**Kick-off: tracked greenhouse spraying robot**

A growers' cooperative wants to get its people out of the spray mist. It needs a tracked robot that drives itself along the crop rows and sprays both sides. We expect to build ten a year, to order. The cooperative will maintain them in a farm workshop with a lathe, a welding set and hand tools. This is a middle-priced machine: cost matters, but a breakdown in the spraying season matters more.

**The work**
- Aisles are 0.9 m between crop faces. The machine may be at most 0.8 m wide and 2.2 m high over everything, and must turn round in a 3 m headland.
- It sprays plants from 0.3 to 1.8 m above the ground, at up to 15 bar, from a 300 L tank whose level can be read from outside.
- Top speed is 2 m/s. It works a full shift, with stops of only a few minutes to take on energy.
- The tank and its pumping gear must come off, so that the carrier can take other loads of up to 400 kg.

**The ground**
- Paths are soft. Total loaded mass is 900 kg at most, and mean ground pressure 40 kPa at most.
- Irrigation hoses up to 60 mm high lie across the paths.
- It climbs a 15 degree trailer ramp.

**People**
- Nobody is in the aisle while it drives itself. A person walking behind must be able to take over and to stop it.
- At a creep of 0.1 m/s it must stop on touching an obstacle ahead or behind, before any hard part hits.

**Surroundings and interfaces**
- 0 to 50 °C, wet, with crop chemicals in the air.
- The workshop stocks hose fittings with G1/2 threads; use them where the flow allows.

Processes and suppliers are open.

## Design

Here x runs rearward from near the tank's middle, y sideways from the centreline, and z up from the ground.

**1. What soft paths and tight turns demand**

At the 900 kg limit the machine weighs 8.8 kN. Two belts 180 mm wide, bearing over 650 mm between first and last roller, give 8,830 N / (2 x 0.18 x 0.65 m²) = 38 kPa.

The hardest duty is turning on the spot. With a friction of 0.8, the ground resists with 0.8 x 8,830 x 0.65 / 4 = 1,150 N m. The tracks are 0.52 m apart, so each must pull 2.2 kN, plus 0.44 kN of rolling resistance. At the sprocket's 103 mm pitch radius that is 273 N m. The 15 degree ramp needs only 163 N m a side.

**2. Energy for a shift: petrol and oil**

Driving and spraying take about 3 kW on average, or 24 kWh in eight hours. Lead-acid batteries at 35 Wh/kg would weigh 690 kg. Lithium would weigh about 160 kg, but does not suit a middle-priced machine. A 20 hp petrol engine refuels in minutes. Its exhaust is poisonous indoors: the cooperative must say, before release, how its houses are aired.

A gearbox with steering clutches would turn the robot in jerks. I choose a tandem variable pump with one closed oil loop to each track, so each speed is stepless in both directions.

- **Torque:** a 200 cm³ motor at 140 bar gives 446 N m in theory and 400 rated, against the 273 needed. No reduction gear is required.
- **Speed:** pulleys of 130 and 155 mm turn the pump at 3,020 rpm. Its 14 cm³ sections deliver 42 L/min, which is 2.3 m/s before leakage.
- **Limit:** full torque on both tracks at 2 m/s would take 15.5 kW, more than the engine has. Full pull is for slow work.

**3. Liquid ahead, engine behind**

A tank above the engine would sit at least 340 mm higher and tip sooner. I put it ahead of the engine. The dry centre of mass is estimated at x = 350; 300 L at x = -5 brings it to about 210, close to the middle of the ground contact at 225.

**4. A chassis that is wide below and narrow above**

The side plates are 8 mm S355, laser-cut and bent. Their outer faces lie 165 mm from the centreline below and 138 mm above. Below, the track motors lie back to back, each reaching 146 mm inward from its flange. With the walls at 138 mm throughout, they would overlap by 6 mm. Above, the narrow part keeps the bolted feet of the control hoop inside the belts' inner edges at 170 mm.

The pump hangs on an 8 mm bulkhead, and a bolted stay carries its tail. Without the stay I estimate that the stack would nod at 50 Hz, which is its own shaft speed.

**5. Holding a sprocket 90 mm outboard**

At the 500 N m peak the belt's working pull is 4.85 kN, 90 mm outside the motor's flange. The motor's bearings are rated for 12 kN at the sprocket. A 15 mm motor plate takes the flange, and the beam's top runs on as a gusset that keeps the plate from twisting.

The sprocket's hub sits on the shaft's 1:10 taper. Each kN of draw grips with 0.12 x 16.35 / (0.05 + 0.12) = 11.5 N m, so the peak needs 43 kN. An M12 cap screw of 42CrMo4, tightened to 155 N m, gives about 51 kN. If it comes out a fifth lower, the taper grips 470 N m and the key takes the rest. Its 75 mm² neck then carries 680 MPa in tension, about 775 with the twist of tightening, against the 940 of class 10.9.

Rollers and idlers are turned from C45 and run on sealed 6204 bearings. An M20 screw gives the idler 40 mm of take-up.

**6. A sprayer that slides off**

Two 40 x 25 mm rails carry the cradle. Catches hold it at the rear, two pins lock it, and keepers stop it tipping when half drawn.

The cradle's legs stand 127 mm outside the runners. With 920 N a leg, a 30 x 30 x 2 cross tube sees 920 x 127 / 1,961 = 60 MPa. A 1 mm wall would see 108, and a threefold bump would pass the 235 MPa yield.

A small oil motor drives the spray pump, so two quick couplers and three electric plugs join it to the carrier. The booms stay behind, so their two hoses must also be taken off.

**7. A tank for ten machines a year**

A rotational mould costs too much for ten tanks. Two HDPE halves, 6.5 and 8 mm thick, are formed over plugs and welded at a flange. The lower one has a recess over the spray pump and a sump at the outlet. Translucent panes show the level.

**8. Reaching the whole plant**

Each upright boom has five nozzles, 380 mm apart, from 305 to 1,825 mm. Their tips stand 277 mm from the crop, where a 95 degree fan is 605 mm high, so neighbours overlap.

Ten nozzles of 0.79 L/min at 3 bar pass 17.7 L/min at 15 bar. The tank's stirring jet takes about 7. The pump gives 26.75.

**9. Stopping, and taking over**

Contact bars, stop button, radio and a watchdog all act on one safety relay. It cuts the coils, so the pumps spring to neutral and the booms shut. Joysticks and stop button stand on consoles 1,213 mm high at the rear. In manual, all of these but the stop button are bridged; each track only creeps, and only while its enabling button is held.

The end bars are 700 mm long, as 300 mm would leave the track lanes bare. At the rear their backing reaches 205 mm past the last lug. There 400 N at its tip gives 400 x 205 / 500 = 164 MPa in 10 mm steel; 6 mm would see 456, past the 235 MPa yield.

**10. Hoses and cables**

The drive loops are 16 x 1.5 steel pipe: 42 L/min runs at 5.3 m/s, and 140 bar gives 68 MPa. The gear pump draws 24 L/min through a 25 mm hose at 0.8 m/s. That port is G1; most others are G1/2. Six of the driver box's eleven cables run down the belt guard's cool side.

**Making it**
- Plate and sheet: laser-cut, folded and welded, with no tooling to pay off.
- Wheels, axles, hubs and pulleys: turned from bar.
- Frames: bent or sawn tube.
- Bought: engine, pumps, motors, belts, valves, sensors and electronics, except the driver board.

**Assembly and service**
1. Weld and paint the frames.
2. Fit the pump and its stay, then the track units, belts and drive pipes.
3. Add the oil tank, filters and hoop.
4. Set the engine on its shelf, lay on the pump belt, and fit the rear guard and belt guard.
5. Bolt on the control rack.
6. Slide on the sprayer, then clamp on the booms.

For a new pump belt, four jack screws let the engine shelf down 28 mm. The driver box's cover comes out forward, tipped nose up by some 30 degrees, and then passes the tank's shoulder by about 25 mm.

**Check against the brief**
The changes required below before release are not yet in the model: among other things, it still has no track brakes, and its end bars are bridged in manual and miss what is low or hangs.
- Driving itself along the rows: not shown; sonars, compass, radar and encoders are fitted, but the steering software has to be tested between crops.
- Width 0.8 m: met, 716 mm over the side bars.
- Height 2.2 m: met, 1,925 mm.
- 3 m headland: met. The length is 1,737 mm, and turning about any point between the end rollers sweeps at most 2 x √(1.194² + 0.350²) = 2.49 m.
- 300 L: not yet sure, about 302 L to the brim. The tank's upper half is 408 mm high; at 348 mm the tank would hold 273 L, and the other 60 mm over some 0.48 m² add 29 L. Forming may cost those 2 L: the first tank must be measured, and the next made taller if it is short.
- Readable level: met from 25 to 225 L, by marks. The sight holes above have none and end 43 mm below the tank's top, so before release they need marks and must reach the full level; the frame hides the 75 L mark from a standing eye, so one stoops to read it.
- Crop from 0.3 to 1.8 m: met by geometry; coverage to be tested.
- 15 bar: not yet shown. The nozzles leave the jet 26.75 - 17.7 = 9 L/min, but 2 mm can pass up to 10, so it must be measured, and made smaller if need be; the clamp-on inlets and nozzle holders are to be tested at that pressure.
- 2 m/s: met on paper, with 12 percent for leakage; to be tested.
- Full shift: to be tested. At 0.4 kg/kWh or more, 24 kWh burn at least 13 L of petrol, so the 8 L tank needs at least one refill.
- Removable sprayer, 400 kg payload: met. Even with it all on the rails' noses, the plates under them see at most 1,962 x 65 x 6 / (8 x 34²) = 83 MPa, against 355. The sonars, the radar and the nose contact bar leave with the sprayer, so another load needs its own before the robot drives itself.
- 900 kg: met by estimate, 462 kg dry and about 800 kg with a 400 kg load; to be weighed.
- 40 kPa: met, 34 kPa at 800 kg.
- 60 mm hoses: met, 80 mm clear on firm ground. Where the 18 mm lugs sink in, 80 - 18 = 62 mm is left, as the beams and side plates end level with the skid plate; edges at 76 mm would leave 58. To be tested on soft paths, and the chassis raised if it drags.
- 15 degree ramp: met on torque. At the ramp's foot the rear contact bar clears firm ground by barely 1 mm and drags where the lugs sink in, so before release it must sit at least 18 mm higher, and the lower front bar, which clears by 9 mm, at least 10 mm higher for driving down. With the liquid taken as fixed, the full centre of mass lies 310 mm behind the front roller and at most 650 mm high, so tipping is estimated at atan(310 / 650) = 25 degrees; to be tested. There is no brake and oil leaks past the motors, so the robot must be chocked on a ramp. Before release each track must get a spring-applied, oil-released brake that closes at every stop and holds at least 1.5 x 8,830 x sin 15° x 0.103 / 2 = 177 N m, the extra half being there to stop a robot that already rolls; its room has to be worked out, as the motors' backs are only 2 x (170 - 146) = 48 mm apart.
- Taking over and stopping: met on level floors, though by hand it only creeps; **missed** on a slope, where it can roll on slowly after a stop.
- Stop on touch: **missed** in manual, where the bars are bridged, and for things that are lower than 121 mm ahead or 133 mm behind, or that hang clear of the bars. When it drives itself, the end bars meet whatever stands higher, over the width of every hard part. They lead the front sonar and the nozzles by at least 16 mm, against an estimated 13 mm to stop; to be tested. There is no rear sonar, so the empty-aisle rule is essential. Before release low and hanging things must be felt too, and in manual the bars on the side it drives toward must stay live. The bars for those heights, and how the joysticks choose which bars are bridged, have to be worked out.
- Wet, 0 to 50 °C, crop chemicals: not shown; the oil's heat at 50 °C, and the seals, zinc and filter vents in spray mist, are to be tested.
- G1/2 fittings: met, except for G1 at the suctions and tank outlet, G3/4 at the oil filters and the spray valves' unions, and flanges at the pump's inlets.
- Farm workshop: met for welds and most turned pieces; laser-cut sheet, tank halves and the hardened shaft cap must come as spares.
- Middle price: not costed.
- Breakdowns in season: not shown; the lives of tracks, bearings and pumps have to be worked out.

design.py (build123d, millimetres) builds the pieces and their assembly, and ends with product, the parts list, where each made piece names the folder of its shop programs. Its other words: bodies: what moves as one, the first standing still; joins: how the copies of a body hold; joints: a tree, each at 0 in the pose drawn; stops: copies that meet at the end of a range; couples: gears, screws, belts and cables; rolls: how it runs on the floor; cables: drawn only; order: each copy with the way it comes from, and how far; show: about six seconds of the product at work; along: threaded on before the wire is fixed; carries: the load of its use; yearly: how many are made in a year; spec: the ratings, loads, sizes and flows of such a product; drives: what moves each axis; tools: tool points with their payload; tolerances: datums, sizes and fits that matter, by piece. Part 1 of 6:

FILE: design.py
import functools
import math

from build123d import *

# The nose points to -x and the robot's left side is -y. Sizes in y are given for the right side.

# ---------------------------------------------------------------- Standard parts
PITCH = {3: 0.5, 4: 0.7, 5: 0.8, 6: 1, 8: 1.25, 10: 1.5, 12: 1.75, 20: 2.5}
CLEAR = {3: 3.4, 4: 4.5, 5: 5.5, 6: 6.6, 8: 9, 10: 11, 12: 13.5}
FLATS = {3: 5.5, 4: 7, 5: 8, 6: 10, 8: 13, 10: 16, 12: 18, 16: 24, 20: 30}
HEAD_H = {6: 4, 8: 5.3, 10: 6.4, 12: 7.5, 20: 12.5}
WASHER = {5: (5.3, 10, 1), 6: (6.4, 12, 1.6), 12: (13, 24, 2.5)}
WIDE_WASHER = {8: (8.4, 24, 2), 10: (10.5, 30, 2.5)}  # ISO 7093
CLINCH = {3: (4.2, 6.3, 1.5), 4: (5.4, 7.9, 2)}  # self-clinching nuts: hole in the sheet, body, height
SPACER_D, SPACER_WALL, SPACER_HOLE = 12, 1.5, 12.2  # welded into a tube where a bolt would crush it
G12_D, G12_PITCH, G12_CORE = 20.96, 1.814, 19.2  # G1/2 pipe thread, ISO 228
G34_D = 26.44  # G3/4 pipe thread, ISO 228
G1_D, G1_PITCH, G1_CORE = 33.25, 2.309, 31  # G1 pipe thread, ISO 228
BEARING_BORE, BEARING_D, BEARING_W, BEARING_SPLIT = 20, 47, 14, 28.6  # 6204-2RS with C3 play
SEAT_D, JOURNAL_D = BEARING_D - 0.02, BEARING_BORE - 0.01  # the outer ring turns, so N7 and g6 at their middles, ISO 286
RUBBER_T, SQUEEZE = 3, 0.8  # gaskets and pads: free thickness, and what is left of it when fitted
SEAL_W, SEAL_ROOM = 7, 8  # lip seal 26 x 47 x 7, DIN 3760
EDGE_BREAK = 0.3  # large blanks that a hand meets go through the brush deburrer before they are folded; small pieces are tumbled
SHIM_T = 2  # room wherever one weldment goes between the walls of another; the fitter packs it with shims in steps of 0.5

# ---------------------------------------------------------------- Track units
TRACK_Y, BELT_W = 260, 180
LINK_PITCH, LINKS = 72, 32  # rubber track 180 x 72 x 32
CARCASS, CORD, LUG_H, HORN_H = 20, 10, 18, 20
ROLLER_D, ROLLER_W, ROLLER_GAP, ROLLER_BOSS = 120, 124, 76, 66  # the treads straddle the guide horns
WAIST_D, WAIST_W = 44, 36  # more room for the idler and the sprocket
ROLLER_Z = LUG_H + CARCASS + ROLLER_D / 2
ROLLERS = [(x, ROLLER_Z) for x in (-100, 150, 400, 550)]
IDLER, IDLER_D, IDLER_RIM, IDLER_HUB_D, IDLER_W = (-150, 198), 148, 26, 62, 64
WHEEL_BORE, RELIEF_D, RELIEF_DEPTH = 25, 40, 2
SHOULDER_D, SLEEVE_L, AXLE_THREAD = 26, 18.5, 26
DISTANCE_D, DISTANCE_WALL = 24, 1.8  # the tube between the inner rings; the axle centres it within 0.2
BEARING_FLOAT = 0.2  # the outer bearing is pressed by both rings until it meets the tube, this far short of its shoulder, so no force goes through the balls
ROLLER_DISTANCE, IDLER_DISTANCE = (width - 2 * (SEAL_ROOM + BEARING_W) + BEARING_FLOAT for width in (ROLLER_W, IDLER_W))
SPROCKET, TEETH, SPROCKET_T = (683, 160), 9, 20
ROOT_R, TIP_R, TOOTH_ROOT, TOOTH_TIP = TEETH * LINK_PITCH / (2 * math.pi) - CORD, 112, 30, 12
SPROCKET_BORE, SPROCKET_PCD, SPROCKET_BOLTS = 66, 92, 6
HUB_D, HUB_L, HUB_FLANGE_D, HUB_FLANGE_T, HUB_PILOT_L, HUB_RECESS_D = 62, 46, 118, 12, 14, 52
HUB_Y, HUB_TAPER, HUB_GAP = 212, 1 / 10, 2  # the hub sits on the motor's taper, this far clear of its shoulder; the slope is that of ISO 775, length and key are the motor maker's
HUB_SEAT = TRACK_Y - SPROCKET_T / 2 - HUB_Y
CAP_FLATS, CAP_H, CAP_STUD_D, CAP_STUD_L, CAP_STUB_L, ENCODER_SHAFT_D = 36, 10, 12, 26, 11, 10
MOTOR_PILOT, MOTOR_PCD, MOTOR_SHAFT_D, MOTOR_KEY = 82.55, 106.4, 35, (10, 8, 40, 3.3)  # SAE A four-bolt flange; key: width, height, length, depth in the hub
BEAM_T, BEAM_R, BEAM_IN, BEAM_OUT, BEAM_BOTTOM, BEAM_TOP, BEAM_EAVE, BEAM_SLOPE = 5, 7.5, 165, 340, 80, 228, 212, 30
BEAM_NOSE, BEAM_CHIN, BEAM_NOTCH_Z, BEAM_FRONT, BEAM_REAR, BEAM_TAIL = -160, -120, 172, 8, 575, 618
BEAM_BOLTS = [(45, 115), (60, 185), (275, 115), (460, 185)]
LEAD_HOLE, LEAD_HOLE_D = (495, 190), 20  # way for the encoder and contact bar leads
MOTOR_PLATE_T, MOTOR_PLATE_H, MOTOR_PLATE_NOSE, MOTOR_SEAT, MOTOR_FLANGE_T = 15, 110, 68, 82.6, 22
TONGUE, TAIL_BOLT = (514, 135), (545, 185)  # the motor plate reaches forward over the last roller, and is bolted to the chassis there
BRACE_END, BRACE_IN, BRACE_TIP, BRACE_ROOT = 720, 180, 195, 240  # the beam's top runs on as a gusset, welded to the motor plate, and holds the motor square against the track's pull
BRACE_SEAT_X = BEAM_REAR + 3  # behind the beam's bend the motor plate rises to the gusset
WEB_T, WEB_X, WEB_BOTTOM = 12, (BEAM_FRONT, 225), 160  # the two webs that guide the idler fork
FORK_GAP, FORK_T, FORK_H, TAKE_UP = 90, 10, 44, 40
GUIDE_W, GUIDE_H, GUIDE_Y, GUIDE_END, GUIDE_PLAY = 35, 30, -52, 250, 0.3  # the fork's guide bar lies inboard of the tension screw, clear of a spanner's jaws
BRIDGE_T, TENSION_SCREW_L, LOCK_NUT_H = 15, 90, 10
BRIDGE_X = WEB_X[0] - LOCK_NUT_H - TAKE_UP - HEAD_H[20] - BRIDGE_T
ENCODER_Y, ENCODER_PILOT, ENCODER_FLANGE, ENCODER_FLANGE_T, ENCODER_PCD = 300, 31.75, 63.5, 5, 74.1  # 2.5 inch square flange
COUPLING_L, COUPLING_SCREWS = 22, (4, 18)
BRACKET_T, BRACKET_X, BRACKET_Z, BRACKET_SCREWS = 6, (535, 645, 725), (110, 135, 206), [(555, 152), (555, 188)]
BRACKET_HOLE = 8  # wide, so that the encoder can be set on the sprocket's axis
SIDE_BAR, SIDE_BAR_AT = (500, 15, 18), (270, 200)  # length, width and height of a contact bar: it stands proud of the track

# ---------------------------------------------------------------- Chassis
PLATE_T, PLATE_R = 8, 10
CHASSIS_FRONT, CHASSIS_REAR, CHASSIS_BOTTOM = -150, 735, 80
UPPER_Y, JOGGLE_Z, JOGGLE_ANGLE = 138, 240, 35
JOGGLE_TOP = JOGGLE_Z + (BEAM_IN - UPPER_Y) / math.tan(math.radians(JOGGLE_ANGLE))
RAIL_W, RAIL_H, RAIL_TOP, RAIL_FRONT, RAIL_REAR, RAIL_BEVEL = 40, 25, 402, -335, 515, 30
RAIL_Y, PLATE_TOP, RAIL_RUN = UPPER_Y - PLATE_T / 2, RAIL_TOP - RAIL_H, RAIL_H * math.tan(math.radians(RAIL_BEVEL))
RAIL_TAPER = (20, 10)  # length and depth of the lead-in on each side of its nose
NOSE_ROOT, TAIL_TOP, MOTOR_NOTCH = 312, 345, 112
WINDOWS = [(-58, 38, 326, 362), (81, 180, 314, 362), (231, 327, 314, 362)]
PORTHOLE, PORTHOLE_D = (393, 328), 28
LOCK_PIN, LOCK_PIN_D, RAIL_HOLE, RUNNER_HOLE = (-295, 389), 10, 12, 10.5
CATCH_X, CATCH_REACH, CATCH_H = 485, 22, 22
FRONT_PLATE_X, FRONT_PLATE_BOTTOM, FRONT_NOTCH_D = -142, 95, 96
BULKHEAD_X, BULKHEAD_BOTTOM = 522, 90
POST_X, POST_BOTTOM, POST_BOLTS = (622, 704), 292, [(641, 322), (685, 322)]
POST_FACE = UPPER_Y - PLATE_T - SHIM_T  # outer faces of the shelf's posts and of the guard's cheeks
CHEEK_FACE = POST_FACE - PLATE_T - SHIM_T
SHELF_DROP, SHELF_LIFT = 28, 10  # down to change the belt, up to tension it
JACK_L, JACK_X, JACK_Y = 80, (596, 720), 136  # a front and a rear pair, both behind the belt's pull
JACKS = [(x, y) for y in (-JACK_Y, JACK_Y) for x in JACK_X]
SHELF_TOP, SHELF_T, SHELF_X, SHELF_Y, SHELF_WING = 420, 10, (610, 790), (-165, 350), (552, 832, 200)
SHELF_EAR = (582, 122)  # its front and inner edge: it takes a front jack screw

# ---------------------------------------------------------------- Engine and hydraulics
ENGINE_X, CRANK_Z = 610, SHELF_TOP + 133
ENGINE_BOLTS = [(x, y) for x in (650, 750) for y in (-85, 85)]
CRANK_D, CRANK_KEY = 25.4, (6.35, 6.35, 40, 3)  # 1 inch keyed shaft, SAE J609
PUMP_Z, PUMP_PILOT, PUMP_BOLT_SPAN, PUMP_FLANGE_T, PUMP_HOLE = 216, 101.6, 146, 18, 14.3  # SAE B two-bolt flange
PUMP_SHAFT_D, PUMP_KEY = 22.2, (6.35, 6.35, 40, 3)  # SAE B 7/8 inch keyed shaft
PIPE_D, PIPE_WALL, PIPE_R, PIPE_ANGLE = 16, 1.5, 32, 30  # the closed loops: precision tube E235, EN 10305-4; 42 L/min runs at 5.3 m/s, and 140 bar gives 68 MPa
PORT_PITCH, PORT_THREAD, PIPE_KNEE_X = 40, 16, 445  # the G1/2 ports of pump and motors lie in pairs; where the pipes' offset starts
PUMP_PORT_X, PUMP_PORT_Y, PUMP_PORT_Z = (372, 262), 70, 192  # the left and the right pair
BANJO, UNION_SEAT, UNION_L = 32, 20, 38  # cutting-ring fittings 16S, ISO 8434-1: the banjo's cube, the pipe's end and the nut's end
PIPE_WINDOW = (92, 142, 124, 204)  # the pipes' way through the bulkhead
PUMP_L, PUMP_TAIL_BOLTS = 435, [(-20, PUMP_Z), (20, PUMP_Z)]  # the stack's tail has two M10 holes for its stay
BEARER, BEARER_T, BEARER_TOP = 50, 5, 130  # an angle across the chassis, under the pump's tail
STAY_T, STAY_W, STAY_HOLE, STAY_BOLTS = 6, 170, 14, [(30, -65), (30, 65)]  # its wide holes take up the weldment's scatter, so that it does not strain the pump
PULLEY_X, PULLEY_HUB_D, PULLEY_HUB_L, PULLEY_W = 542, 56, 18, 35
ENGINE_PULLEY_D, PUMP_PULLEY_D = 130, 155
PUMP_SEAT_L, DISH_D = 44, 100  # the pump's pulley is dished down to this length of bore, so that a stylus reaches all of its keyway
GROOVE_W, GROOVE_DEPTH, GROOVE_ANGLE, GROOVE_PITCH = 12.7, 14, 38, 15  # two SPA grooves, ISO 4183
GUARD_X, GUARD_T, GUARD_W, GUARD_TONGUE_W, GUARD_Z, GUARD_DEPTH, GUARD_SKIRT = 528, 2, 380, 240, (350, 425, 560, 850), 58, (8, 76)
GUARD_PILLARS = [(y, z) for y in (-92, 92) for z in (CRANK_Z - 70, CRANK_Z + 70)]
HOOD = (620, 70, 670)  # where it leaves the skirts, and the half width and height of its crown
CHANNEL_X, PLUG_STAND = GUARD_X - 18, 33  # the cables' way down the guard, and how far the plugs stand off it
PLUG_Y, PLUG_Z, PLUG_L, PLUG_SCREWS = (-170, -110, 170), 655, 45, (12, 36)  # the sprayer's three looms unplug here
BATTERY, BATTERY_DECK, BATTERY_AT = (207, 175, 190), 180, (691.5, 262.5)  # case L1, EN 50342
POLES, POLE_D, TERMINAL_H, FUSE_H = [(-78, 62), (78, 62)], 18, 15, 24
STRAP_T, STRAP_W, STRAP_FOOT, STRAP_SPAN = 3, 30, 34, 252
FILTER_X, FILTER_BOLTS, BLOCK_BOLTS = -88, [(-101, 338), (-75, 338)], [(-28, 235), (28, 235)]
FILTER_REACH = 40
OIL_T, OIL_Z, OIL_EAR_TOP = 3, (120, 295), 340
OIL_FRONT, OIL_CHEEK, OIL_SHOULDER, OIL_BACK, OIL_Y, OIL_NECK_Y, OIL_ANGLE = -435, -345, -300, -152, 290, 162, 55
OIL_BOLTS = [(y, z) for y in (-95, 95) for z in (145, 262)]
RETURN_PORTS, SUCTION_PORTS, OIL_DRAIN, SIGHT_GLASS = [(-240, -90), (-240, -30)], [(-305, 30), (-240, 90)], (-230, 0), (0, 245)
BAFFLE = (-395, 270)  # its front and top
DIP_D, DIP_WALL, DIP_L = 25, 2, 145  # suction and return pipes end under the oil
SUCTION_D, SUCTION_WALL, SUCTION_L = 38, 2, 130
FILLER, FILLER_THREAD, FILLER_PITCH, FILLER_BORE, FILLER_D, FILLER_H = (-362, -195), 52, 2, 42, 60, 34
BOSS_D, BOSS_SPIGOT_D, BOSS_H, PORT_BOSS_L, MOUNT_BOSS_L = 34, 28, 14, 19, 38
SUCTION_BOSS, SUCTION_RISE = (48, 42, 8, 24), 35  # G1: collar, spigot, height and length; the elbow's axis above it
SKID_T, SKID_R, SKID_W, SKID_Z, SKID_X, SKID_ANGLE = 6, 8, 290, (80, 125, 138), (770, 950), 35
SKID_BOLTS, SKID_LIP_Y = [(-60, 118), (60, 118)], 85  # the lip's corners are cut down under the drive pipes
BUMPER_X, BUMPER_D, BUMPER_WALL, BUMPER_Y, BUMPER_R, BUMPER_ANGLE, BUMPER_END = 947, 33.7, 2.6, 215, 70, 50, 115
BUMPER_Z = SKID_Z[1] + SKID_T + BUMPER_D / 2
LUG_Y, LUG_REAR = (40, 74, 108, 142), 996
FRONT_BAR, REAR_BAR, BACKING_W, BACKING_T = (700, 25, 45), (700, 30, 88), 30, 10  # length, width and height of the contact bars: they lead the sonar and the nozzles
LOWER_BAR = (700, 30, 95)  # it leads the radar and the cradle
COOLER_X, COOLER_BOLTS = 856, [(881, -90), (881, 90)]
COOLER_H, COOLER_PORT_Z, COOLER_FAN_Z = 222, 205, 104  # it clears the engine when the shelf is let down

# ---------------------------------------------------------------- Hoop and controls
HOOP_X, HOOP_TUBE, HOOP_WALL, HOOP_R, HOOP_Y, HOOP_Z = 540, 40, 3, 80, 250, (305, 450, 1297)
HOOP_FOOT_Y, FOOT_BOLTS = UPPER_Y + PLATE_T + HOOP_TUBE / 2, [(x, z) for x in (440, 495) for z in (315, 352)]
TUBE, RACK_WALL, TUBE_R = 30, 2, 90
RACK_Y, RACK_Z, RACK_REAR, RACK_POSTS = 240, 1165, 935, (635, 828)
TAB_T, TAB_Z, TAB_BOLTS = 10, (1075, 1187), (1092, 1128)
DECK_T, DECK_REAR, TRAY_Z, TRAY_X = 3, 880, 1027, (600, 905)
DECK_TOP, TRAY_TOP = RACK_Z + TUBE / 2 + DECK_T, TRAY_Z + DECK_T
CONSOLE_X, CONSOLE_Y, CONSOLE_W, CONSOLE_H, CONSOLE_ARCHES = (642, 866), 202, 102, 30, (712, 806)
JOYSTICK_X, JOYSTICK_SCREWS, JOYSTICK_HOLE = 738, [(x, y) for x in (-42, 42) for y in (-30, 30)], 44
BUTTON_X, BUTTON_HOLE = 832, 22.5  # 22 mm panel device, IEC 60947-5-1
MODE_X = 668  # the mode switch on the left console, and the reset button on the right
CASE_T, CASE_TAB, EAR_T, NUT_RELIEF = 2, 56, 3, 10
SEAL_STRIP_W, SEAL_GAP, MAT_T = 10, 2, 8  # the covers' foam strips, squeezed to this gap, and the filter mats behind the vents
CONTROL_X, CONTROL_BOX = 770, (190, 280, 214)
DRIVER_X, DRIVER_BOX, DRIVER_HEM = 755, (240, 340, 70), 34  # the cover's flanks end at this height
VENTS, VENT_PITCH, VENT_Z, VENT_X, VENT_W = 10, 11, 82, (-35, 30), 4
SCREEN_Z, SCREEN_CUT, SCREEN_SCREWS = 116, (200, 140), [(y, z) for y in (-122, 122) for z in (-80, 80)]
CONTROL_GLANDS, DRIVER_GLANDS, GLAND_HOLE = ((-118, 45), (-86, 45), (-54, 45), (-118, 80)), tuple((y, 40) for y in range(-150, 151, 30)), 16.3
STACK_AT, STACK_PITCH, STACK_HOLES = (-30, 10), 15.24, [(-40.0, -42.9), (40.0, -42.9), (-36.2, 42.9), (37.5, 42.9)]  # PC/104
CONVERTER_AT, CONVERTER_SCREWS = (-10, 92), [(-55, 0), (55, 0)]
BOARD, BOARD_AT, BOARD_HOLES = (110, 200, 1.6), (60, 0), [(x, y) for x in (-50, 50) for y in (-95, 0, 95)]
BOARD_PLUGS = (-78, -63, -32, 32, 74)  # along its front edge: supply, safety relay, pump, valves, commands
WATCHDOG_PLUG = (22, -92)  # it stands upright
STRIP, STRIP_AT, STRIP_SCREWS = (56, 298, 42), (-52, 0), [(0, -154), (0, 154)]
STRIP_WAYS, STRIP_PITCH, STRIP_UPPER_W, STRIP_STEP = 48, 6.2, 30, 24  # each of its two decks has so many ways
RELAY, RELAY_AT = (45, 72, 55), (38, -134)  # the safety relay lies lengthwise beside the board
RECEIVER_AT, EAR_SCREWS = (655, 60), [(0, -45), (0, 45)]
CAN, CAN_AT, CAN_BOLTS = (335, 250, 110), (775, -160), [(680, -198), (790, -198), (622, -70), (888, -70)]
CAN_MOUTH, CAN_NECK_D, CAN_NECK_TILT = (CAN[0] / 2 + 36, -75, -6), 40, 45  # the neck is turned up, so that its lip lies at the full level

# ---------------------------------------------------------------- Sprayer
TANK_X, TANK_L, TANK_W, TANK_CORNER = -5, 920, 610, 100  # the nominal 300 L tank holds about 302 L to the brim
UPPER_WALL, LOWER_WALL = 6.5, 8
UPPER_H, UPPER_DRAFT, UPPER_EDGE, UPPER_ROOT = 408, 3, 77, 1
LOWER_H, LOWER_DRAFT, LOWER_EDGE, LOWER_ROOT = 217, 6, 45, 2
COLLAR_D, COLLAR_H, MOUTH_D, LID_SCREW_PCD, LID_SCREWS = 480, 18, 406, 434, 6
RIB_X, RIB_R, RIB_PROUD, RIB_BLEND = (-210, -140, 140, 210), 40, 4, 15
RECESS_W, RECESS_H, RECESS_END, RECESS_DRAFT = 200, 97, -125, 15  # the spray pump stands in it
SUMP_X, SUMP_D, SUMP_FLAT_D, SUMP_DEPTH = 160, 460, 90, 32  # the floor is dished: it carries the liquid as a shell, and drains to the outlet
RING_L, RING_W, RING_TOP, CRADLE_WALL = 1000, 690, 770, 1
WAIST_Z, RING_Z, FLANGE_INSET = RING_TOP + LOWER_WALL, RING_TOP - TUBE / 2, 2
FLANGE_L, FLANGE_W, FLANGE_R = RING_L - 2 * FLANGE_INSET, RING_W - 2 * FLANGE_INSET, TUBE_R + TUBE / 2 - FLANGE_INSET
FLANGE_BOLTS = [(0, RING_W / 2 - TUBE / 2), (RING_L / 2 - TUBE / 2, 120)]
FLANGE_HOLE, RING_SPACER_L = 16, TUBE + LOWER_WALL  # the spacers pass through the lower flange and take the bolts' force, so the tank can grow under the washers
SCALLOP_R, SCALLOP_LAND = 50, 6  # the upper flange is cut back round each bolt to this land, so the weld runs between the hole and the liquid
RETURN_AT, AGITATOR_AT, OUTLET_TURN = (-156, 155), (25, 80), 70
SCALE_X, SCALE_W, SCALE_T, SCALE_WRAP, LOWER_SCALE = -322, 74, 3, 55, (26, 174)
UPPER_SIGHT_D, LOWER_SIGHT_D, SIGHT_WEB = 44, 30, 5  # the scales are panes of natural, translucent polyethylene over a row of holes, whose webs keep the wall's strength
SCALE_TICKS, LOWER_TICKS = (49, 146, 245), (45, 150)  # from the seam: 125, 175 and 225 L above it, 75 and 25 L below
TICK_W, TICK_DEPTH = 1.5, 0.3
RUNNER_W, RUNNER_H, RUNNER_T, RUNNER_FRONT = 48, 30, 3, -360
KEEPER_X, KEEPER_T, KEEPER_REACH = (345, 410), 5, 16  # it hooks under the rail, so that a half-drawn sprayer cannot tip
BASE_Z, BASE_Y, BASE_X, BASE_R, CROSS_X = RAIL_TOP + RUNNER_T + TUBE / 2, 285, (-465, 440), 75, (-345, -165, 260, 425)
BASE_TOP, LEG_X = BASE_Z + TUBE / 2, (-290, 260)
CROSS_WALL = 2  # the cross tubes carry the legs outboard of the runners, at 60 MPa with a full tank
GUSSET, GUSSET_T = (32, 55), 2
LOOP_D, LOOP_X, LOOP_Y, LOOP_R = 16, -580, 195, 24
MOUNT_T, PAD_T, PAD_W = 5, 8, 40  # the sensors' brackets, and the pad under the nose bracket
SOCKET_Y, SOCKET_Z = 225, (735, 800)
MAST_X, MAST_W, MAST_KNEE, MAST_TILT, MAST_LEAF, MAST_CHEEK = -558, 120, 870, 30, 75, (800, 852, 68)
SONAR_Z, SWITCH_SCREWS, MAST_BOLTS = 832, [(-40, 48), (40, 48)], [(LOOP_X, -45), (LOOP_X, 45)]
SIDE_SONAR_Y, SIDE_SONAR_H = 225, 32
RADAR_AT, RADAR_Y, RADAR_TILT, RADAR_SCREWS = (-462, 495), 147, 35, [(0, -22), (0, 22)]
SPRAY_PUMP_X, SPRAY_PUMP_Z, SPRAY_PUMP_BOLTS = -375, 515, [(x, y) for x in (-420, -310) for y in (-55, 55)]
PUMP_PLATE_T, PUMP_PLATE_W, SPRAY_FLANGE_X = 5, 190, -270
STRAINER_AT, STRAINER_BOLTS = (15, -228), [(-25, 0), (25, 0)]
MANIFOLD_X, MANIFOLD_SIDE, MANIFOLD_L, MANIFOLD_BORE, VALVE_Y, MANIFOLD_BOLTS = 300, 40, 260, 16, (-85, 0, 85), [(-13, -42), (13, 42)]
UNION_FACE, UNION_THREAD, VALVE_L = 20, 10, 108  # from the manifold's face
BOOM_X, BOOM_Y, BOOM_D, BOOM_WALL, BOOM_Z = 978, 125, 20, 3, (140, 1922)
NOZZLES, NOZZLE_Z, NOZZLE_PITCH, NOZZLE_REACH, BOOM_INLET_Z, BOOM_PORT = 5, 305, 380, 85, 395, 6
PLUG_HEAD, PLUG_SPIGOT, CUP_D, CUP_Z = 3, 8, 28, (135, 205)
DRAIN_THREAD, DRAIN_PITCH, DRAIN_CORE, DRAIN_L = 16, 1.5, 14.5, 10  # a screw plug at its foot lets the boom be flushed
CLAMP_PAD_T, CLAMP_H, CLAMP_SPAN = 10, 36, 33  # pipe clamp DIN 3015, group 3


# ---------------------------------------------------------------- Features that many pieces share
CUT = Mode.SUBTRACT
LOW = (Align.CENTER, Align.CENTER, Align.MIN)
SIDES = (-1, 1)
PX, NX, PY, NY, PZ, NZ = (1, 0, 0), (-1, 0, 0), (0, 1, 0), (0, -1, 0), (0, 0, 1), (0, 0, -1)


def across(x):
    """The plane square to the robot's length at x: sketches are (y, z), extrusions run to +x."""
    return Plane.YZ.offset(x)


def flank(y):
    """The upright plane at y: sketches are (x, z), extrusions run to -y."""
    return Plane.XZ.offset(-y)


def level(z):
    return Plane.XY.offset(z)


def aim(at, way, x_way=None):
    """The place of a piece whose own z points along way."""
    return Plane(origin=at, z_dir=way, x_dir=x_way or (PZ if abs(way[0]) > 0.99 else PX)).location


def polar(radius, degrees, centre=(0, 0)):
    return centre[0] + radius * math.cos(math.radians(degrees)), centre[1] + radius * math.sin(math.radians(degrees))


def paired(points):
    """The points and their mirror images in the first coordinate."""
    return [(side * p[0], *p[1:]) for side in SIDES for p in points]


def symmetric(half):
    """A whole outline from its half, mirrored in the first coordinate."""
    return [*half, *[(-p[0], *p[1:]) for p in reversed(half)]]


def both_sides(half):
    """A run of (x, y) from the right side round to the left."""
    return half + [(p[0], -p[1], *p[2:]) for p in half[::-1]]


def path(points, closed=False):
    """A wire through (u, v) or (u, v, corner radius)."""
    corners, stations = [Vector(p[0], p[1]) for p in points], []
    for i, point in enumerate(points):
        if len(point) < 3 or not point[2] or not closed and i in (0, len(points) - 1):
            stations.append([corners[i]])
            continue
        back, on = ((corners[k % len(points)] - corners[i]).normalized() for k in (i - 1, i + 1))
        half = math.radians(back.get_angle(on)) / 2
        reach, rise = point[2] / math.tan(half), point[2] / math.sin(half) - point[2]
        stations.append([corners[i] + back * reach, corners[i] + (back + on).normalized() * rise, corners[i] + on * reach])
    edges = [Edge.make_three_point_arc(*s) for s in stations if len(s) == 3]
    runs = zip(stations, stations[1:] + stations[:closed])
    return Wire(edges + [Edge.make_line(a[-1], b[0]) for a, b in runs if (a[-1] - b[0]).length > 1e-6])


def outline(plane, points):
    """A sketch on the plane through (u, v) or (u, v, corner radius)."""
    turning = sum(a[0] * b[1] - a[1] * b[0] for a, b in zip(points, points[1:] + points[:1]))
    face = Face(path(points if turning > 0 else points[::-1], closed=True))
    return plane * (face if face.normal_at().Z > 0 else -face)


def oblong(plane, u0, u1, v0, v1, r=0):
    return outline(plane, [(u0, v0, r), (u1, v0, r), (u1, v1, r), (u0, v1, r)])


def folded(plane, points, t, r):
    """The section of sheet of thickness t that lies to the left of the points, with inside bend radius r."""
    corners = [Vector(*p) for p in points]
    ways = [(b - a).normalized() for a, b in zip(corners, corners[1:])]
    near, far = [], []
    for corner, a, b in zip(corners, ways[:1] + ways, ways + ways[-1:]):
        turn = a.cross(b).Z
        inner = corner + Vector(-a.Y - b.Y, a.X + b.X) * (t / (1 + a.dot(b)))
        bent = abs(turn) > 1e-6
        near.append((corner.X, corner.Y, bent * (r + t * (turn > 0))))
        far.append((inner.X, inner.Y, bent * (r + t * (turn < 0))))
    return outline(plane, near + far[::-1])


def skin(face, faces):
    """One side of a folded sheet: this face, and those of the faces that run on from it over the bends."""
    side = [face]
    for known in side:
        side += [other for other in faces if other not in side
                 and any(known.normal_at(edge @ 0.5).dot(other.normal_at(edge @ 0.5)) > 0.9999 for edge in known.edges() if edge in other.edges())]
    return side


def break_edges(sheet, size, sides=2):
    """Chamfers the outline and the openings of a sheet, but not its round holes, on its larger side or on both."""
    faces, edges = sheet.faces().sort_by(SortBy.AREA), []
    for _ in range(sides if size else 0):
        side = skin(faces[-1], faces)
        rims = [edge for face in side for edge in face.edges()]
        edges += [edge for edge in rims if rims.count(edge) == 1 and not edge.is_closed]
        faces = [face for face in faces if face not in side]
    if edges:
        chamfer(edges, size)


def block(x0, x1, y0, y1, z0, z1, r=0, mode=Mode.ADD):
    """A block between its faces, with upright corners of radius r."""
    extrude(oblong(level(z0), x0, x1, y0, y1, r), z1 - z0, mode=mode)


def rod(at, way, d, length, mode=Mode.ADD):
    with Locations(aim(at, way)):
        Cylinder(d / 2, length, align=LOW, mode=mode)


def hexagon(at, way, flats, length, mode=Mode.ADD):
    extrude(outline(Plane(aim(at, way)), [polar(flats / math.sqrt(3), 60 * k) for k in range(6)]), length, mode=mode)


def holes(plane, points, d, depth=None):
    """Holes square to the plane: through all, or to that depth behind it."""
    with Locations(*[plane.location * Pos(*p) for p in points]):
        Cylinder(d / 2, depth or 4000, align=(Align.CENTER, Align.CENTER, Align.MAX if depth else Align.CENTER), mode=CUT)


def window(plane, u0, u1, v0, v1, r, depth=2000):
    """A rounded opening that reaches depth to each side of the plane."""
    extrude(oblong(plane, u0, u1, v0, v1, r), depth, both=True, mode=CUT)


def trim(plane, points):
    """Keeps what lies inside the outline, seen square to the plane."""
    extrude(outline(plane, points), 2000, both=True, mode=Mode.INTERSECT)


def turned(profile, mode=Mode.ADD):
    """A body of revolution about z, from (radius, z)."""
    revolve(outline(Plane.XZ, profile), Axis.Z, mode=mode)


def square_tube(plane, side, wall):
    return oblong(plane, -side / 2, side / 2, -side / 2, side / 2, 2 * wall) - oblong(plane, wall - side / 2, side / 2 - wall, wall - side / 2, side / 2 - wall, wall)


def flat_bar(plane, width, t):
    return oblong(plane, -width / 2, width / 2, -t / 2, t / 2)


def round_tube(plane, d, wall):
    return plane * Face(Wire.make_circle(d / 2), [Wire.make_circle(d / 2 - wall)])


@functools.cache
def make_pipe(d, wall, length):
    with BuildPart() as tube:
        extrude(round_tube(Plane.XY, d, wall), length)
    return tube.part


def bent(section, size, wall, points):
    """Tube swept along the points in the XY plane."""
    heading = Vector(*points[1][:2]) - Vector(*points[0][:2])
    sweep(section(Plane(origin=points[0][:2], x_dir=PZ, z_dir=heading), size, wall), path(points))


def tapped(plane, points, d, depth):
    """Blind threads behind the plane, with the drill's run-out under them."""
    holes(plane, points, d, depth)
    holes(plane, points, round(d - PITCH[d], 1), depth + 3 * PITCH[d])


def cushion(x0, x1, y0, y1, z0, z1, r, at=Location(), mode=Mode.ADD):
    """A block with all its edges rounded."""
    box = Solid.make_box(x1 - x0, y1 - y0, z1 - z0, Plane((x0, y0, z0)))
    add(at * box.fillet(r, box.edges()), mode=mode)


def circle_of(count, pcd, start=0, centre=(0, 0)):
    return [polar(pcd / 2, start + 360 * k / count, centre) for k in range(count)]


def moved(points, by):
    return [(p[0] + by[0], p[1] + by[1]) for p in points]


def wrap(wheels, out=0):
    """The loop of a belt round ((u, v), radius) anticlockwise, at a distance out from their rims; it starts where it leaves the first."""
    pairs, edges = list(zip(wheels, wheels[1:] + wheels[:1])), []
    normals = [math.degrees(math.atan2(b[1] - a[1], b[0] - a[0]) - math.acos((ra - rb) / math.dist(a, b))) for (a, ra), (b, rb) in pairs]
    for ((a, ra), (b, rb)), on, off in zip(pairs, normals, normals[1:] + normals[:1]):
        edges.append(Edge.make_line(polar(ra + out, on, a), polar(rb + out, on, b)))
        edges.append(Edge.make_three_point_arc(*(polar(rb + out, on + (off - on) % 360 * f, b) for f in (0, 0.5, 1))))
    return Wire(edges)


def keyway(shaft_d, key, z0, z1):
    """The slot in a hub, toward +x."""
    block(0, shaft_d / 2 + key[3], -key[0] / 2, key[0] / 2, z0, z1, mode=CUT)


def key_seat(shaft_d, key, z):
    """Where the key lies in its shaft: toward +x, with its middle at z."""
    return Pos(shaft_d / 2 + key[3] - 0.2 - key[1], 0, z)


# ---------------------------------------------------------------- Bought fasteners
@functools.cache
def make_bolt(d, length):
    with BuildPart() as bolt:
        hexagon((0, 0, 0), PZ, FLATS[d], HEAD_H[d])
        turned([(0, 0), (d, 0), (d, HEAD_H[d] - 0.5 * (d - FLATS[d] / 2)), (FLATS[d] / 2 - 0.1, HEAD_H[d]), (0, HEAD_H[d])], Mode.INTERSECT)
        rod((0, 0, 0), NZ, d, length)
    return bolt.part


@functools.cache
def make_screw(d, length, head_d, head_h, socket):
    with BuildPart() as screw:
        turned([(0, -length), (d / 2, -length), (d / 2, 0), (head_d / 2, 0), (head_d / 2, head_h, min(head_h * 0.7, d / 3)), (0, head_h)])
        hexagon((0, 0, head_h), NZ, socket, head_h * 0.6, CUT)
    return screw.part


@functools.cache
def make_set_screw(d, length):
    with BuildPart() as screw:
        rod((0, 0, 0), NZ, d, length)
        hexagon((0, 0, 0), NZ, d / 2, min(0.56 * d, length / 2), CUT)
    return screw.part


@functools.cache
def make_nut(d, flats, height, collar=0):
    with BuildPart() as nut:
        hexagon((0, 0, 0), PZ, flats, height)
        if collar:
            rod((0, 0, height), PZ, flats * 0.9, collar)
        holes(Plane.XY, [(0, 0)], d)
    return nut.part


@functools.cache
def make_clinch_nut(d):
    shank, body, height = CLINCH[d]
    with BuildPart() as nut:
        turned([(d / 2, -0.9), (shank / 2, -0.9), (shank / 2, 0), (body / 2, 0), (body / 2, height), (d / 2, height)])
    return nut.part


@functools.cache
def make_ring(bore, d, height):
    with BuildPart() as ring:
        rod((0, 0, 0), PZ, d, height)
        holes(Plane.XY, [(0, 0)], bore)
    return ring.part


@functools.cache
def make_stud(d, length):
    with BuildPart() as stud:
        rod((0, 0, 0), NZ, d, length)
    return stud.part


@functools.cache
def make_key(key):
    with BuildPart() as bar:
        with BuildSketch(Plane.YZ):
            SlotOverall(key[2], key[0], rotation=90)
        extrude(amount=key[1])
    return bar.part


@functools.cache
def make_gland():
    with BuildPart() as gland:
        turned([(0, -8), (8, -8), (8, 0), (7.6, 0), (7.6, 5.5), (10.6, 5.5), (10.6, 19), (7.6, 25), (0, 25)])
        hexagon((0, 0, 0), PZ, 19, 3.5)
        holes(Plane.XY, [(0, 0)], 10)
    return gland.part


@functools.cache
def make_contact_bar(length, width, height):
    with BuildPart() as bar:
        extrude(outline(across(-length / 2), symmetric([(width / 2, 0), (width / 2, height, min(width / 2, height) * 0.8)])), length)
    return bar.part


# ---------------------------------------------------------------- Track units
def track_wheels():
    return [(SPROCKET, ROOT_R), (IDLER, IDLER_D / 2), *[(ROLLERS[k], ROLLER_D / 2) for k in (0, -1)]]


@functools.cache
def make_track():
    """Steel-corded rubber belt: a window between each two links, guide horns inside, two staggered rows of lugs outside."""
    wheels = track_wheels()
    cord = Plane.XZ * wrap(wheels, CORD)

    def link(k):
        along = (k / LINKS + ((cord @ 0).X - SPROCKET[0]) / cord.length) % 1
        way = cord % along
        return Plane(origin=cord @ along, x_dir=way, z_dir=way.cross(Vector(NY))).location

    def lug(side):
        rows = [(CARCASS - CORD - 8, 15), (CARCASS - CORD + LUG_H + 1, 7)]
        spine = [(-16, 17), (-8, 50), (18, BELT_W / 2 - 1)]
        return Solid.make_loft([outline(level(z), [(x + half, side * y) for x, y in spine] + [(x - half, side * y) for x, y in spine[::-1]]).outer_wire() for z, half in rows], ruled=True)

    def horn(side):
        rows = [(-CORD + 3, 15, 34), (-CORD - HORN_H, 7, 27)]
        return Solid.make_loft([oblong(level(z), -half, half, side * 15, side * out).outer_wire() for z, half, out in rows], ruled=True)

    with BuildPart() as track:
        extrude(Plane.XZ * Face(wrap(wheels, CARCASS), [wrap(wheels)]), BELT_W / 2, both=True)
        add([link(k + 0.5 + side / 4) * lug(side) for k in range(LINKS) for side in SIDES])
        extrude(Plane.XZ * Face(wrap(wheels, CARCASS + LUG_H)), BELT_W, both=True, mode=Mode.INTERSECT)
        add([link(k + 0.5) * horn(side) for k in range(LINKS) for side in SIDES])
        add([link(k) * Solid.make_box(40, 27, 50, Plane((-20, -13.5, -25))) for k in range(LINKS)], mode=CUT)
    return track.part


def bearing_seat(width):
    """From the bore of a wheel out to its face: relief for the inner ring, seat for bearing and seal, lead-in."""
    floor = width / 2 - SEAL_ROOM - BEARING_W
    return [(WHEEL_BORE / 2, floor - RELIEF_DEPTH), (RELIEF_D / 2, floor - RELIEF_DEPTH), (RELIEF_D / 2, floor), (SEAT_D / 2, floor), (SEAT_D / 2, width / 2 - 1), (SEAT_D / 2 + 1, width / 2)]


def roller_rim():
    r, w, g = ROLLER_D / 2, ROLLER_W / 2, ROLLER_GAP / 2
    return [(r - 2, w), (r, w - 2), (r, g + 2), (r - 2, g), (ROLLER_BOSS / 2, g), (ROLLER_BOSS / 2, WAIST_W / 2), (WAIST_D / 2, WAIST_W / 2)]


def idler_rim():
    r, hub = IDLER_D / 2, IDLER_HUB_D / 2
    return [(hub - 1, IDLER_W / 2), (hub, IDLER_W / 2 - 1), (hub, IDLER_RIM / 2 + 4), (hub + 4, IDLER_RIM / 2), (r - 3, IDLER_RIM / 2), (r, IDLER_RIM / 2 - 3)]


@functools.cache
def make_roller():
    with BuildPart() as roller:
        turned(bearing_seat(ROLLER_W) + roller_rim() + [(r, -z) for r, z in reversed(bearing_seat(ROLLER_W) + roller_rim())])
    return roller.part


@functools.cache
def make_idler():
    with BuildPart() as idler:
        turned(bearing_seat(IDLER_W) + idler_rim() + [(r, -z) for r, z in reversed(bearing_seat(IDLER_W) + idler_rim())])
    return idler.part


CHANNEL = (BEAM_IN + BEAM_T - TRACK_Y, BEAM_OUT - BEAM_T - TRACK_Y)  # the beam's inside, from the track's middle
ROLLER_AXLE = (CHANNEL[0], SEAL_ROOM - ROLLER_W / 2, CHANNEL[1] - SHIM_T)  # inner end, shoulder, outer end
IDLER_AXLE = (-FORK_GAP / 2, SEAL_ROOM - IDLER_W / 2, FORK_GAP / 2 - SHIM_T)


@functools.cache
def make_axle(stations):
    inner, shoulder, outer = stations
    with BuildPart() as axle:
        turned([(0, inner), (SHOULDER_D / 2 - 1, inner), (SHOULDER_D / 2, inner + 1), (SHOULDER_D / 2, shoulder), (JOURNAL_D / 2, shoulder), (JOURNAL_D / 2, outer - 1), (JOURNAL_D / 2 - 1, outer), (0, outer)])
        tapped(level(outer), [(0, 0)], 12, AXLE_THREAD)
        tapped(Plane((0, 0, inner), z_dir=NZ), [(0, 0)], 12, AXLE_THREAD)
    return axle.part


SLEEVE_BORE, SLEEVE_LEAD = JOURNAL_D - 0.04, 0.8  # R7: the press fit keeps the sleeve from turning and seals its bore


@functools.cache
def make_axle_sleeve():
    with BuildPart() as sleeve:
        rod((0, 0, 0), PZ, SHOULDER_D, SLEEVE_L)
        chamfer(sleeve.edges().group_by(Axis.Z)[-1], SLEEVE_LEAD)
        holes(Plane.XY, [(0, 0)], SLEEVE_BORE)
    return sleeve.part


@functools.cache
def make_wheel_seal():
    """Its open side, z = 0, looks toward the bearing."""
    lip, rim = SHOULDER_D / 2, BEARING_D / 2
    with BuildPart() as seal:
        turned([(rim, 0), (rim, SEAL_W), (lip + 0.6, SEAL_W), (lip + 0.6, 3.5), (lip, 2), (lip + 1, 0.5), (lip + 3.5, 0.5), (lip + 3.5, 5), (rim - 2, 5), (rim - 2, 0)])
    return seal.part


@functools.cache
def make_grommet():
    grip, r = PLATE_T + BEAM_T, LEAD_HOLE_D / 2
    with BuildPart() as grommet:
        turned([(6, -2), (r + 4, -2, 1), (r + 4, 0), (r, 0), (r, grip), (r + 0.8, grip), (r - 1, grip + 3), (6, grip + 3)])
    return grommet.part


JACKING_HOLES = circle_of(3, SPROCKET_PCD)  # screws in them push a worn sprocket off its hub


@functools.cache
def make_sprocket():
    with BuildPart() as sprocket:
        with BuildSketch(level(-SPROCKET_T / 2)) as teeth:
            Circle(ROOT_R)
            with PolarLocations(0, TEETH):
                Polygon((ROOT_R - 2, -TOOTH_ROOT / 2), (TIP_R, -TOOTH_TIP / 2), (TIP_R, TOOTH_TIP / 2), (ROOT_R - 2, TOOTH_ROOT / 2), align=None)
            fillet(teeth.vertices(), 5)
        extrude(amount=SPROCKET_T)
        holes(Plane.XY, [(0, 0)], SPROCKET_BORE)
        holes(Plane.XY, circle_of(SPROCKET_BOLTS, SPROCKET_PCD, 30), CLEAR[10])
        holes(Plane.XY, JACKING_HOLES, 8)
    return sprocket.part


HUB_TOP, HUB_PILOT_D = HUB_SEAT + HUB_PILOT_L, SPROCKET_BORE - 0.06


def taper_r(z):
    """Radius of the motor's taper and of the hub's bore, at z from the hub's back."""
    return (MOTOR_SHAFT_D - HUB_TAPER * z) / 2


TAPER_MEAN_D = 2 * taper_r(HUB_L / 2)  # the key lies parallel to the axis, and its depth counts from here


def hub_profiles():
    """Outside from the motor's end, outside from the sprocket's end, the recess for the shaft cap, and the taper from its mouth."""
    flange, pilot, back = HUB_FLANGE_D / 2, HUB_PILOT_D / 2, HUB_SEAT - HUB_FLANGE_T
    return ([(HUB_D / 2 - 1, 0), (HUB_D / 2, 1), (HUB_D / 2, back - 3), (HUB_D / 2 + 3, back), (flange - 1, back), (flange, back + 1)],
            [(pilot - 1, HUB_TOP), (pilot, HUB_TOP - 1), (pilot, HUB_SEAT), (flange - 1, HUB_SEAT), (flange, HUB_SEAT - 1)],
            [(HUB_RECESS_D / 2, HUB_TOP), (HUB_RECESS_D / 2, HUB_L), (taper_r(HUB_L), HUB_L)],
            [(taper_r(0) + 1, 0), (taper_r(1), 1)])


@functools.cache
def make_sprocket_hub():
    """The shaft cap, in the shaft's own thread, draws it up the dry taper, so no force goes through the motor's bearings.
    The taper carries the torque, and the key is its reserve; a puller in the sprocket's holes takes it off."""
    inner, outer, recess, mouth = hub_profiles()
    with BuildPart() as hub:
        turned(inner + outer[::-1] + recess + mouth[::-1])
        keyway(TAPER_MEAN_D, MOTOR_KEY, 0, HUB_TOP)
        holes(Plane.XY, circle_of(SPROCKET_BOLTS, SPROCKET_PCD, 30), 10)
    return hub.part


CAP_NECK_D, CAP_NECK_L, CAP_NECK_R = 9.8, 6, 1  # thread relief, just under the thread's root; its length and radius are those of DIN 76
CAP_STUB_D, CAP_TOP = ENCODER_SHAFT_D - 0.02, CAP_H + CAP_STUB_L
CAP_CHAMFER = 30  # of the hexagon's corners, as on a nut: only the circle inside its flats bears on the hub


def cap_profiles():
    """From the stub's end and from the stud's end, each out over the hexagon's chamfer; and the thread relief, from the thread to the head."""
    stub, stud, neck, flat, corner = CAP_STUB_D / 2, CAP_STUD_D / 2, CAP_NECK_D / 2, CAP_FLATS / 2 - 0.2, math.ceil(CAP_FLATS / math.sqrt(3))
    drop = (corner - flat) * math.tan(math.radians(CAP_CHAMFER))
    return ([(stub - 0.5, CAP_TOP), (stub, CAP_TOP - 0.5), (stub, CAP_H), (flat, CAP_H), (corner, CAP_H - drop)],
            [(stud - 1, -CAP_STUD_L), (stud, 1 - CAP_STUD_L), (stud, 0), (flat, 0), (corner, drop)],
            [(stud, -CAP_NECK_L), (neck, stud - neck - CAP_NECK_L, CAP_NECK_R), (neck, 0, CAP_NECK_R)])


@functools.cache
def make_shaft_cap():
    """A screw of class 10.9, quenched and tempered. Its head bears on the hub and draws it up the taper, and its stub turns the encoder.
    It is set with thread lock and an oiled face, at 155 N m."""
    stub, stud, relief = cap_profiles()
    with BuildPart() as cap:
        hexagon((0, 0, -CAP_STUD_L), PZ, CAP_FLATS, CAP_STUD_L + CAP_TOP)
        turned([(0, -CAP_STUD_L), *stud[:2], *relief, *stud[3:], *stub[::-1], (0, CAP_TOP)], Mode.INTERSECT)
    return cap.part


def beam_section():
    ridge = BEAM_OUT - (BEAM_TOP - BEAM_EAVE) / math.tan(math.radians(BEAM_SLOPE))
    return [(BEAM_OUT, BEAM_BOTTOM), (BEAM_OUT, BEAM_EAVE), (ridge, BEAM_TOP), (BEAM_IN, BEAM_TOP), (BEAM_IN, BEAM_BOTTOM)]

@functools.cache
def make_track_beam(side, edge=EDGE_BREAK):
    bend = BEAM_IN + BEAM_T + BEAM_R
    with BuildPart() as beam:
        extrude(folded(across(BEAM_NOSE), beam_section(), BEAM_T, BEAM_R), BEAM_TAIL - BEAM_NOSE)
        trim(Plane.XZ, [(BEAM_NOSE, BEAM_NOTCH_Z, 8), (BEAM_CHIN, BEAM_BOTTOM, 15), (BEAM_REAR, BEAM_BOTTOM), (BEAM_TAIL, BEAM_BOTTOM + 14, 8), (BEAM_TAIL, BEAM_EAVE - 12, 8),
                        (BEAM_REAR, BEAM_EAVE - 12, 5), (BEAM_REAR, BEAM_TOP + 1), (BEAM_FRONT, BEAM_TOP + 1), (BEAM_FRONT, BEAM_NOTCH_Z, 8)])
        block(BEAM_REAR, BEAM_TAIL + 1, TRACK_Y, BEAM_OUT + 1, 0, BEAM_TOP, mode=CUT)
        extrude(outline(level(BEAM_TOP - BEAM_T), [(BEAM_REAR - 1, bend), (BEAM_REAR, bend), (BEAM_REAR, BRACE_IN, 2), (BRACE_END, BRACE_IN, 3), (BRACE_END, BRACE_TIP, 8),
                                                   (BEAM_REAR, BRACE_ROOT, 15), (BEAM_REAR, TRACK_Y), (BEAM_REAR - 1, TRACK_Y)]), BEAM_T)
        holes(Plane.XZ, ROLLERS, CLEAR[12])
        holes(flank(BEAM_IN), [*BEAM_BOLTS, TAIL_BOLT], CLEAR[12], BEAM_T)
        holes(flank(BEAM_IN), [LEAD_HOLE], LEAD_HOLE_D, BEAM_T)
        holes(flank(BEAM_OUT - BEAM_T), BRACKET_SCREWS, BRACKET_HOLE, BEAM_T)
        break_edges(beam, edge)
        if side < 0:
            mirror(about=Plane.XZ, mode=Mode.REPLACE)
    return beam.part


@functools.cache
def make_beam_web():
    """Closes the beam, guides the fork's bar and takes the tension screw."""
    eave, top = BEAM_EAVE - BEAM_T * math.tan(math.radians(45 - BEAM_SLOPE / 2)), BEAM_TOP - BEAM_T
    inner, outer = CHANNEL
    rim = [(inner, WEB_BOTTOM), (outer, WEB_BOTTOM), (outer, eave, 8), (outer - (top - eave) / math.tan(math.radians(BEAM_SLOPE)), top, 8), (inner, top, 8)]
    with BuildPart() as web:
        extrude(outline(Plane.YZ, [(p[0], p[1] - IDLER[1], *p[2:]) for p in rim]), WEB_T / 2, both=True)
        window(Plane.YZ, GUIDE_Y - GUIDE_W / 2 - GUIDE_PLAY, GUIDE_Y + GUIDE_W / 2 + GUIDE_PLAY, -GUIDE_H / 2 - GUIDE_PLAY, GUIDE_H / 2 + GUIDE_PLAY, 0)
        holes(Plane.YZ, [(0, 0)], 20)
    return web.part


@functools.cache
def make_motor_plate():
    """The origin is the motor's axis; x runs rearward and y up."""
    (tip, chin), bolt, (ramp, top) = moved([TONGUE, TAIL_BOLT, (BRACE_SEAT_X, BEAM_TOP - BEAM_T)], (-SPROCKET[0], -SPROCKET[1]))
    front, half = BEAM_REAR - SPROCKET[0], MOTOR_PLATE_H / 2
    with BuildPart() as plate:
        extrude(outline(Plane.XY, [(tip, chin, 8), (front, chin, 8), (front, -half, 8), (MOTOR_PLATE_NOSE, -half, 25), (MOTOR_PLATE_NOSE, top, 25),
                                   (ramp + top - half, top, 8), (ramp, half, 8), (tip, half, 8)]), MOTOR_PLATE_T)
        holes(Plane.XY, [(0, 0)], MOTOR_SEAT)
        holes(Plane.XY, circle_of(4, MOTOR_PCD, 45), CLEAR[12])
        holes(Plane.XY, [bolt], 12)
    return plate.part


@functools.cache
def make_fork_arm():
    """It ends at the bridge, so that a spanner reaches the tension screw and its lock nut from the side."""
    with BuildPart() as arm:
        extrude(outline(Plane.XZ, both_sides([(-FORK_H / 2, FORK_H / 2, 18), (BRIDGE_X - IDLER[0], FORK_H / 2)])), FORK_T / 2, both=True)
        holes(Plane.XZ, [(0, 0)], CLEAR[12])
    return arm.part


@functools.cache
def make_fork_bridge():
    with BuildPart() as bridge:
        extrude(oblong(across(-BRIDGE_T / 2), GUIDE_Y - GUIDE_W / 2 - 6, FORK_GAP / 2 + FORK_T + 3, -FORK_H / 2, FORK_H / 2, 2), BRIDGE_T)
    return bridge.part


GUIDE_L = GUIDE_END - BRIDGE_X - BRIDGE_T


@functools.cache
def make_fork_guide():
    with BuildPart() as guide:
        extrude(flat_bar(Plane.YZ, GUIDE_W, GUIDE_H), GUIDE_L)
    return guide.part


@functools.cache
def make_encoder_bracket(side):
    (front, knee, rear), (low, step, high), face = BRACKET_X, BRACKET_Z, BEAM_OUT - BEAM_T
    with BuildPart() as bracket:
        extrude(folded(level(low), [(rear, ENCODER_Y), (knee, ENCODER_Y), (knee, face), (front, face)], BRACKET_T, BRACKET_T), high - low)
        trim(Plane.XZ, [(front, step, 5), (BEAM_REAR + 3, step, 3), (BEAM_REAR + 3, low, 5), (rear, low, 35), (rear, high, 35), (front, high, 5)])
        holes(Plane.XZ, BRACKET_SCREWS, 6)
        holes(Plane.XZ, [SPROCKET], ENCODER_PILOT + 0.4)
        holes(Plane.XZ, circle_of(4, ENCODER_PCD, 45, SPROCKET), 4)
        if side < 0:
            mirror(about=Plane.XZ, mode=Mode.REPLACE)
    return bracket.part


MOTOR_Y = BEAM_IN + BEAM_T
TAPER_START = HUB_Y - MOTOR_Y
MOTOR_NOSE, MOTOR_THREAD = TAPER_START - 4, 28
MOTOR_PAD, MOTOR_PORTS = 52, [(side * PORT_PITCH / 2, -60) for side in SIDES]


@functools.cache
def make_track_motor():
    """Orbital wheel motor, whose nose carries its bearing out to the hub: the flange's face is z = 0, its two G1/2 ports look along +x."""
    with BuildPart() as motor:
        block(-52, 52, -52, 52, -MOTOR_FLANGE_T, 0, 14)
        turned([(0, -146), (40, -146), (46, -140), (46, -130), (44, -130), (44, -112), (46, -112), (46, -50), (38, -42), (38, 0),
                (MOTOR_PILOT / 2, 0), (MOTOR_PILOT / 2, 10), (38, 12), (38, MOTOR_NOSE - 3), (35, MOTOR_NOSE), (0, MOTOR_NOSE)])
        extrude(oblong(across(10), -38, 38, MOTOR_PORTS[0][1] - 17, MOTOR_PORTS[0][1] + 17, 8), MOTOR_PAD - 10)
        holes(across(MOTOR_PAD), MOTOR_PORTS, G12_D, PORT_THREAD)
        holes(level(MOTOR_NOSE), [(0, 0)], 45.2, MOTOR_NOSE + 34)
        holes(Plane.XY, circle_of(4, MOTOR_PCD, 45), CLEAR[12], MOTOR_FLANGE_T)
    return motor.part


@functools.cache
def make_track_motor_shaft():
    shoulder, end, tip = TAPER_START - HUB_GAP, TAPER_START + HUB_L - 1, taper_r(HUB_L - 2)
    with BuildPart() as shaft:
        turned([(0, -33.9), (22.5, -33.9), (22.5, shoulder), (taper_r(0), shoulder), (taper_r(0), TAPER_START), (tip, end - 1), (tip - 1, end), (0, end)])
        add(key_seat(TAPER_MEAN_D, MOTOR_KEY, TAPER_START + HUB_L / 2) * make_key(MOTOR_KEY), mode=CUT)
        tapped(level(end), [(0, 0)], CAP_STUD_D, MOTOR_THREAD)
    return shaft.part
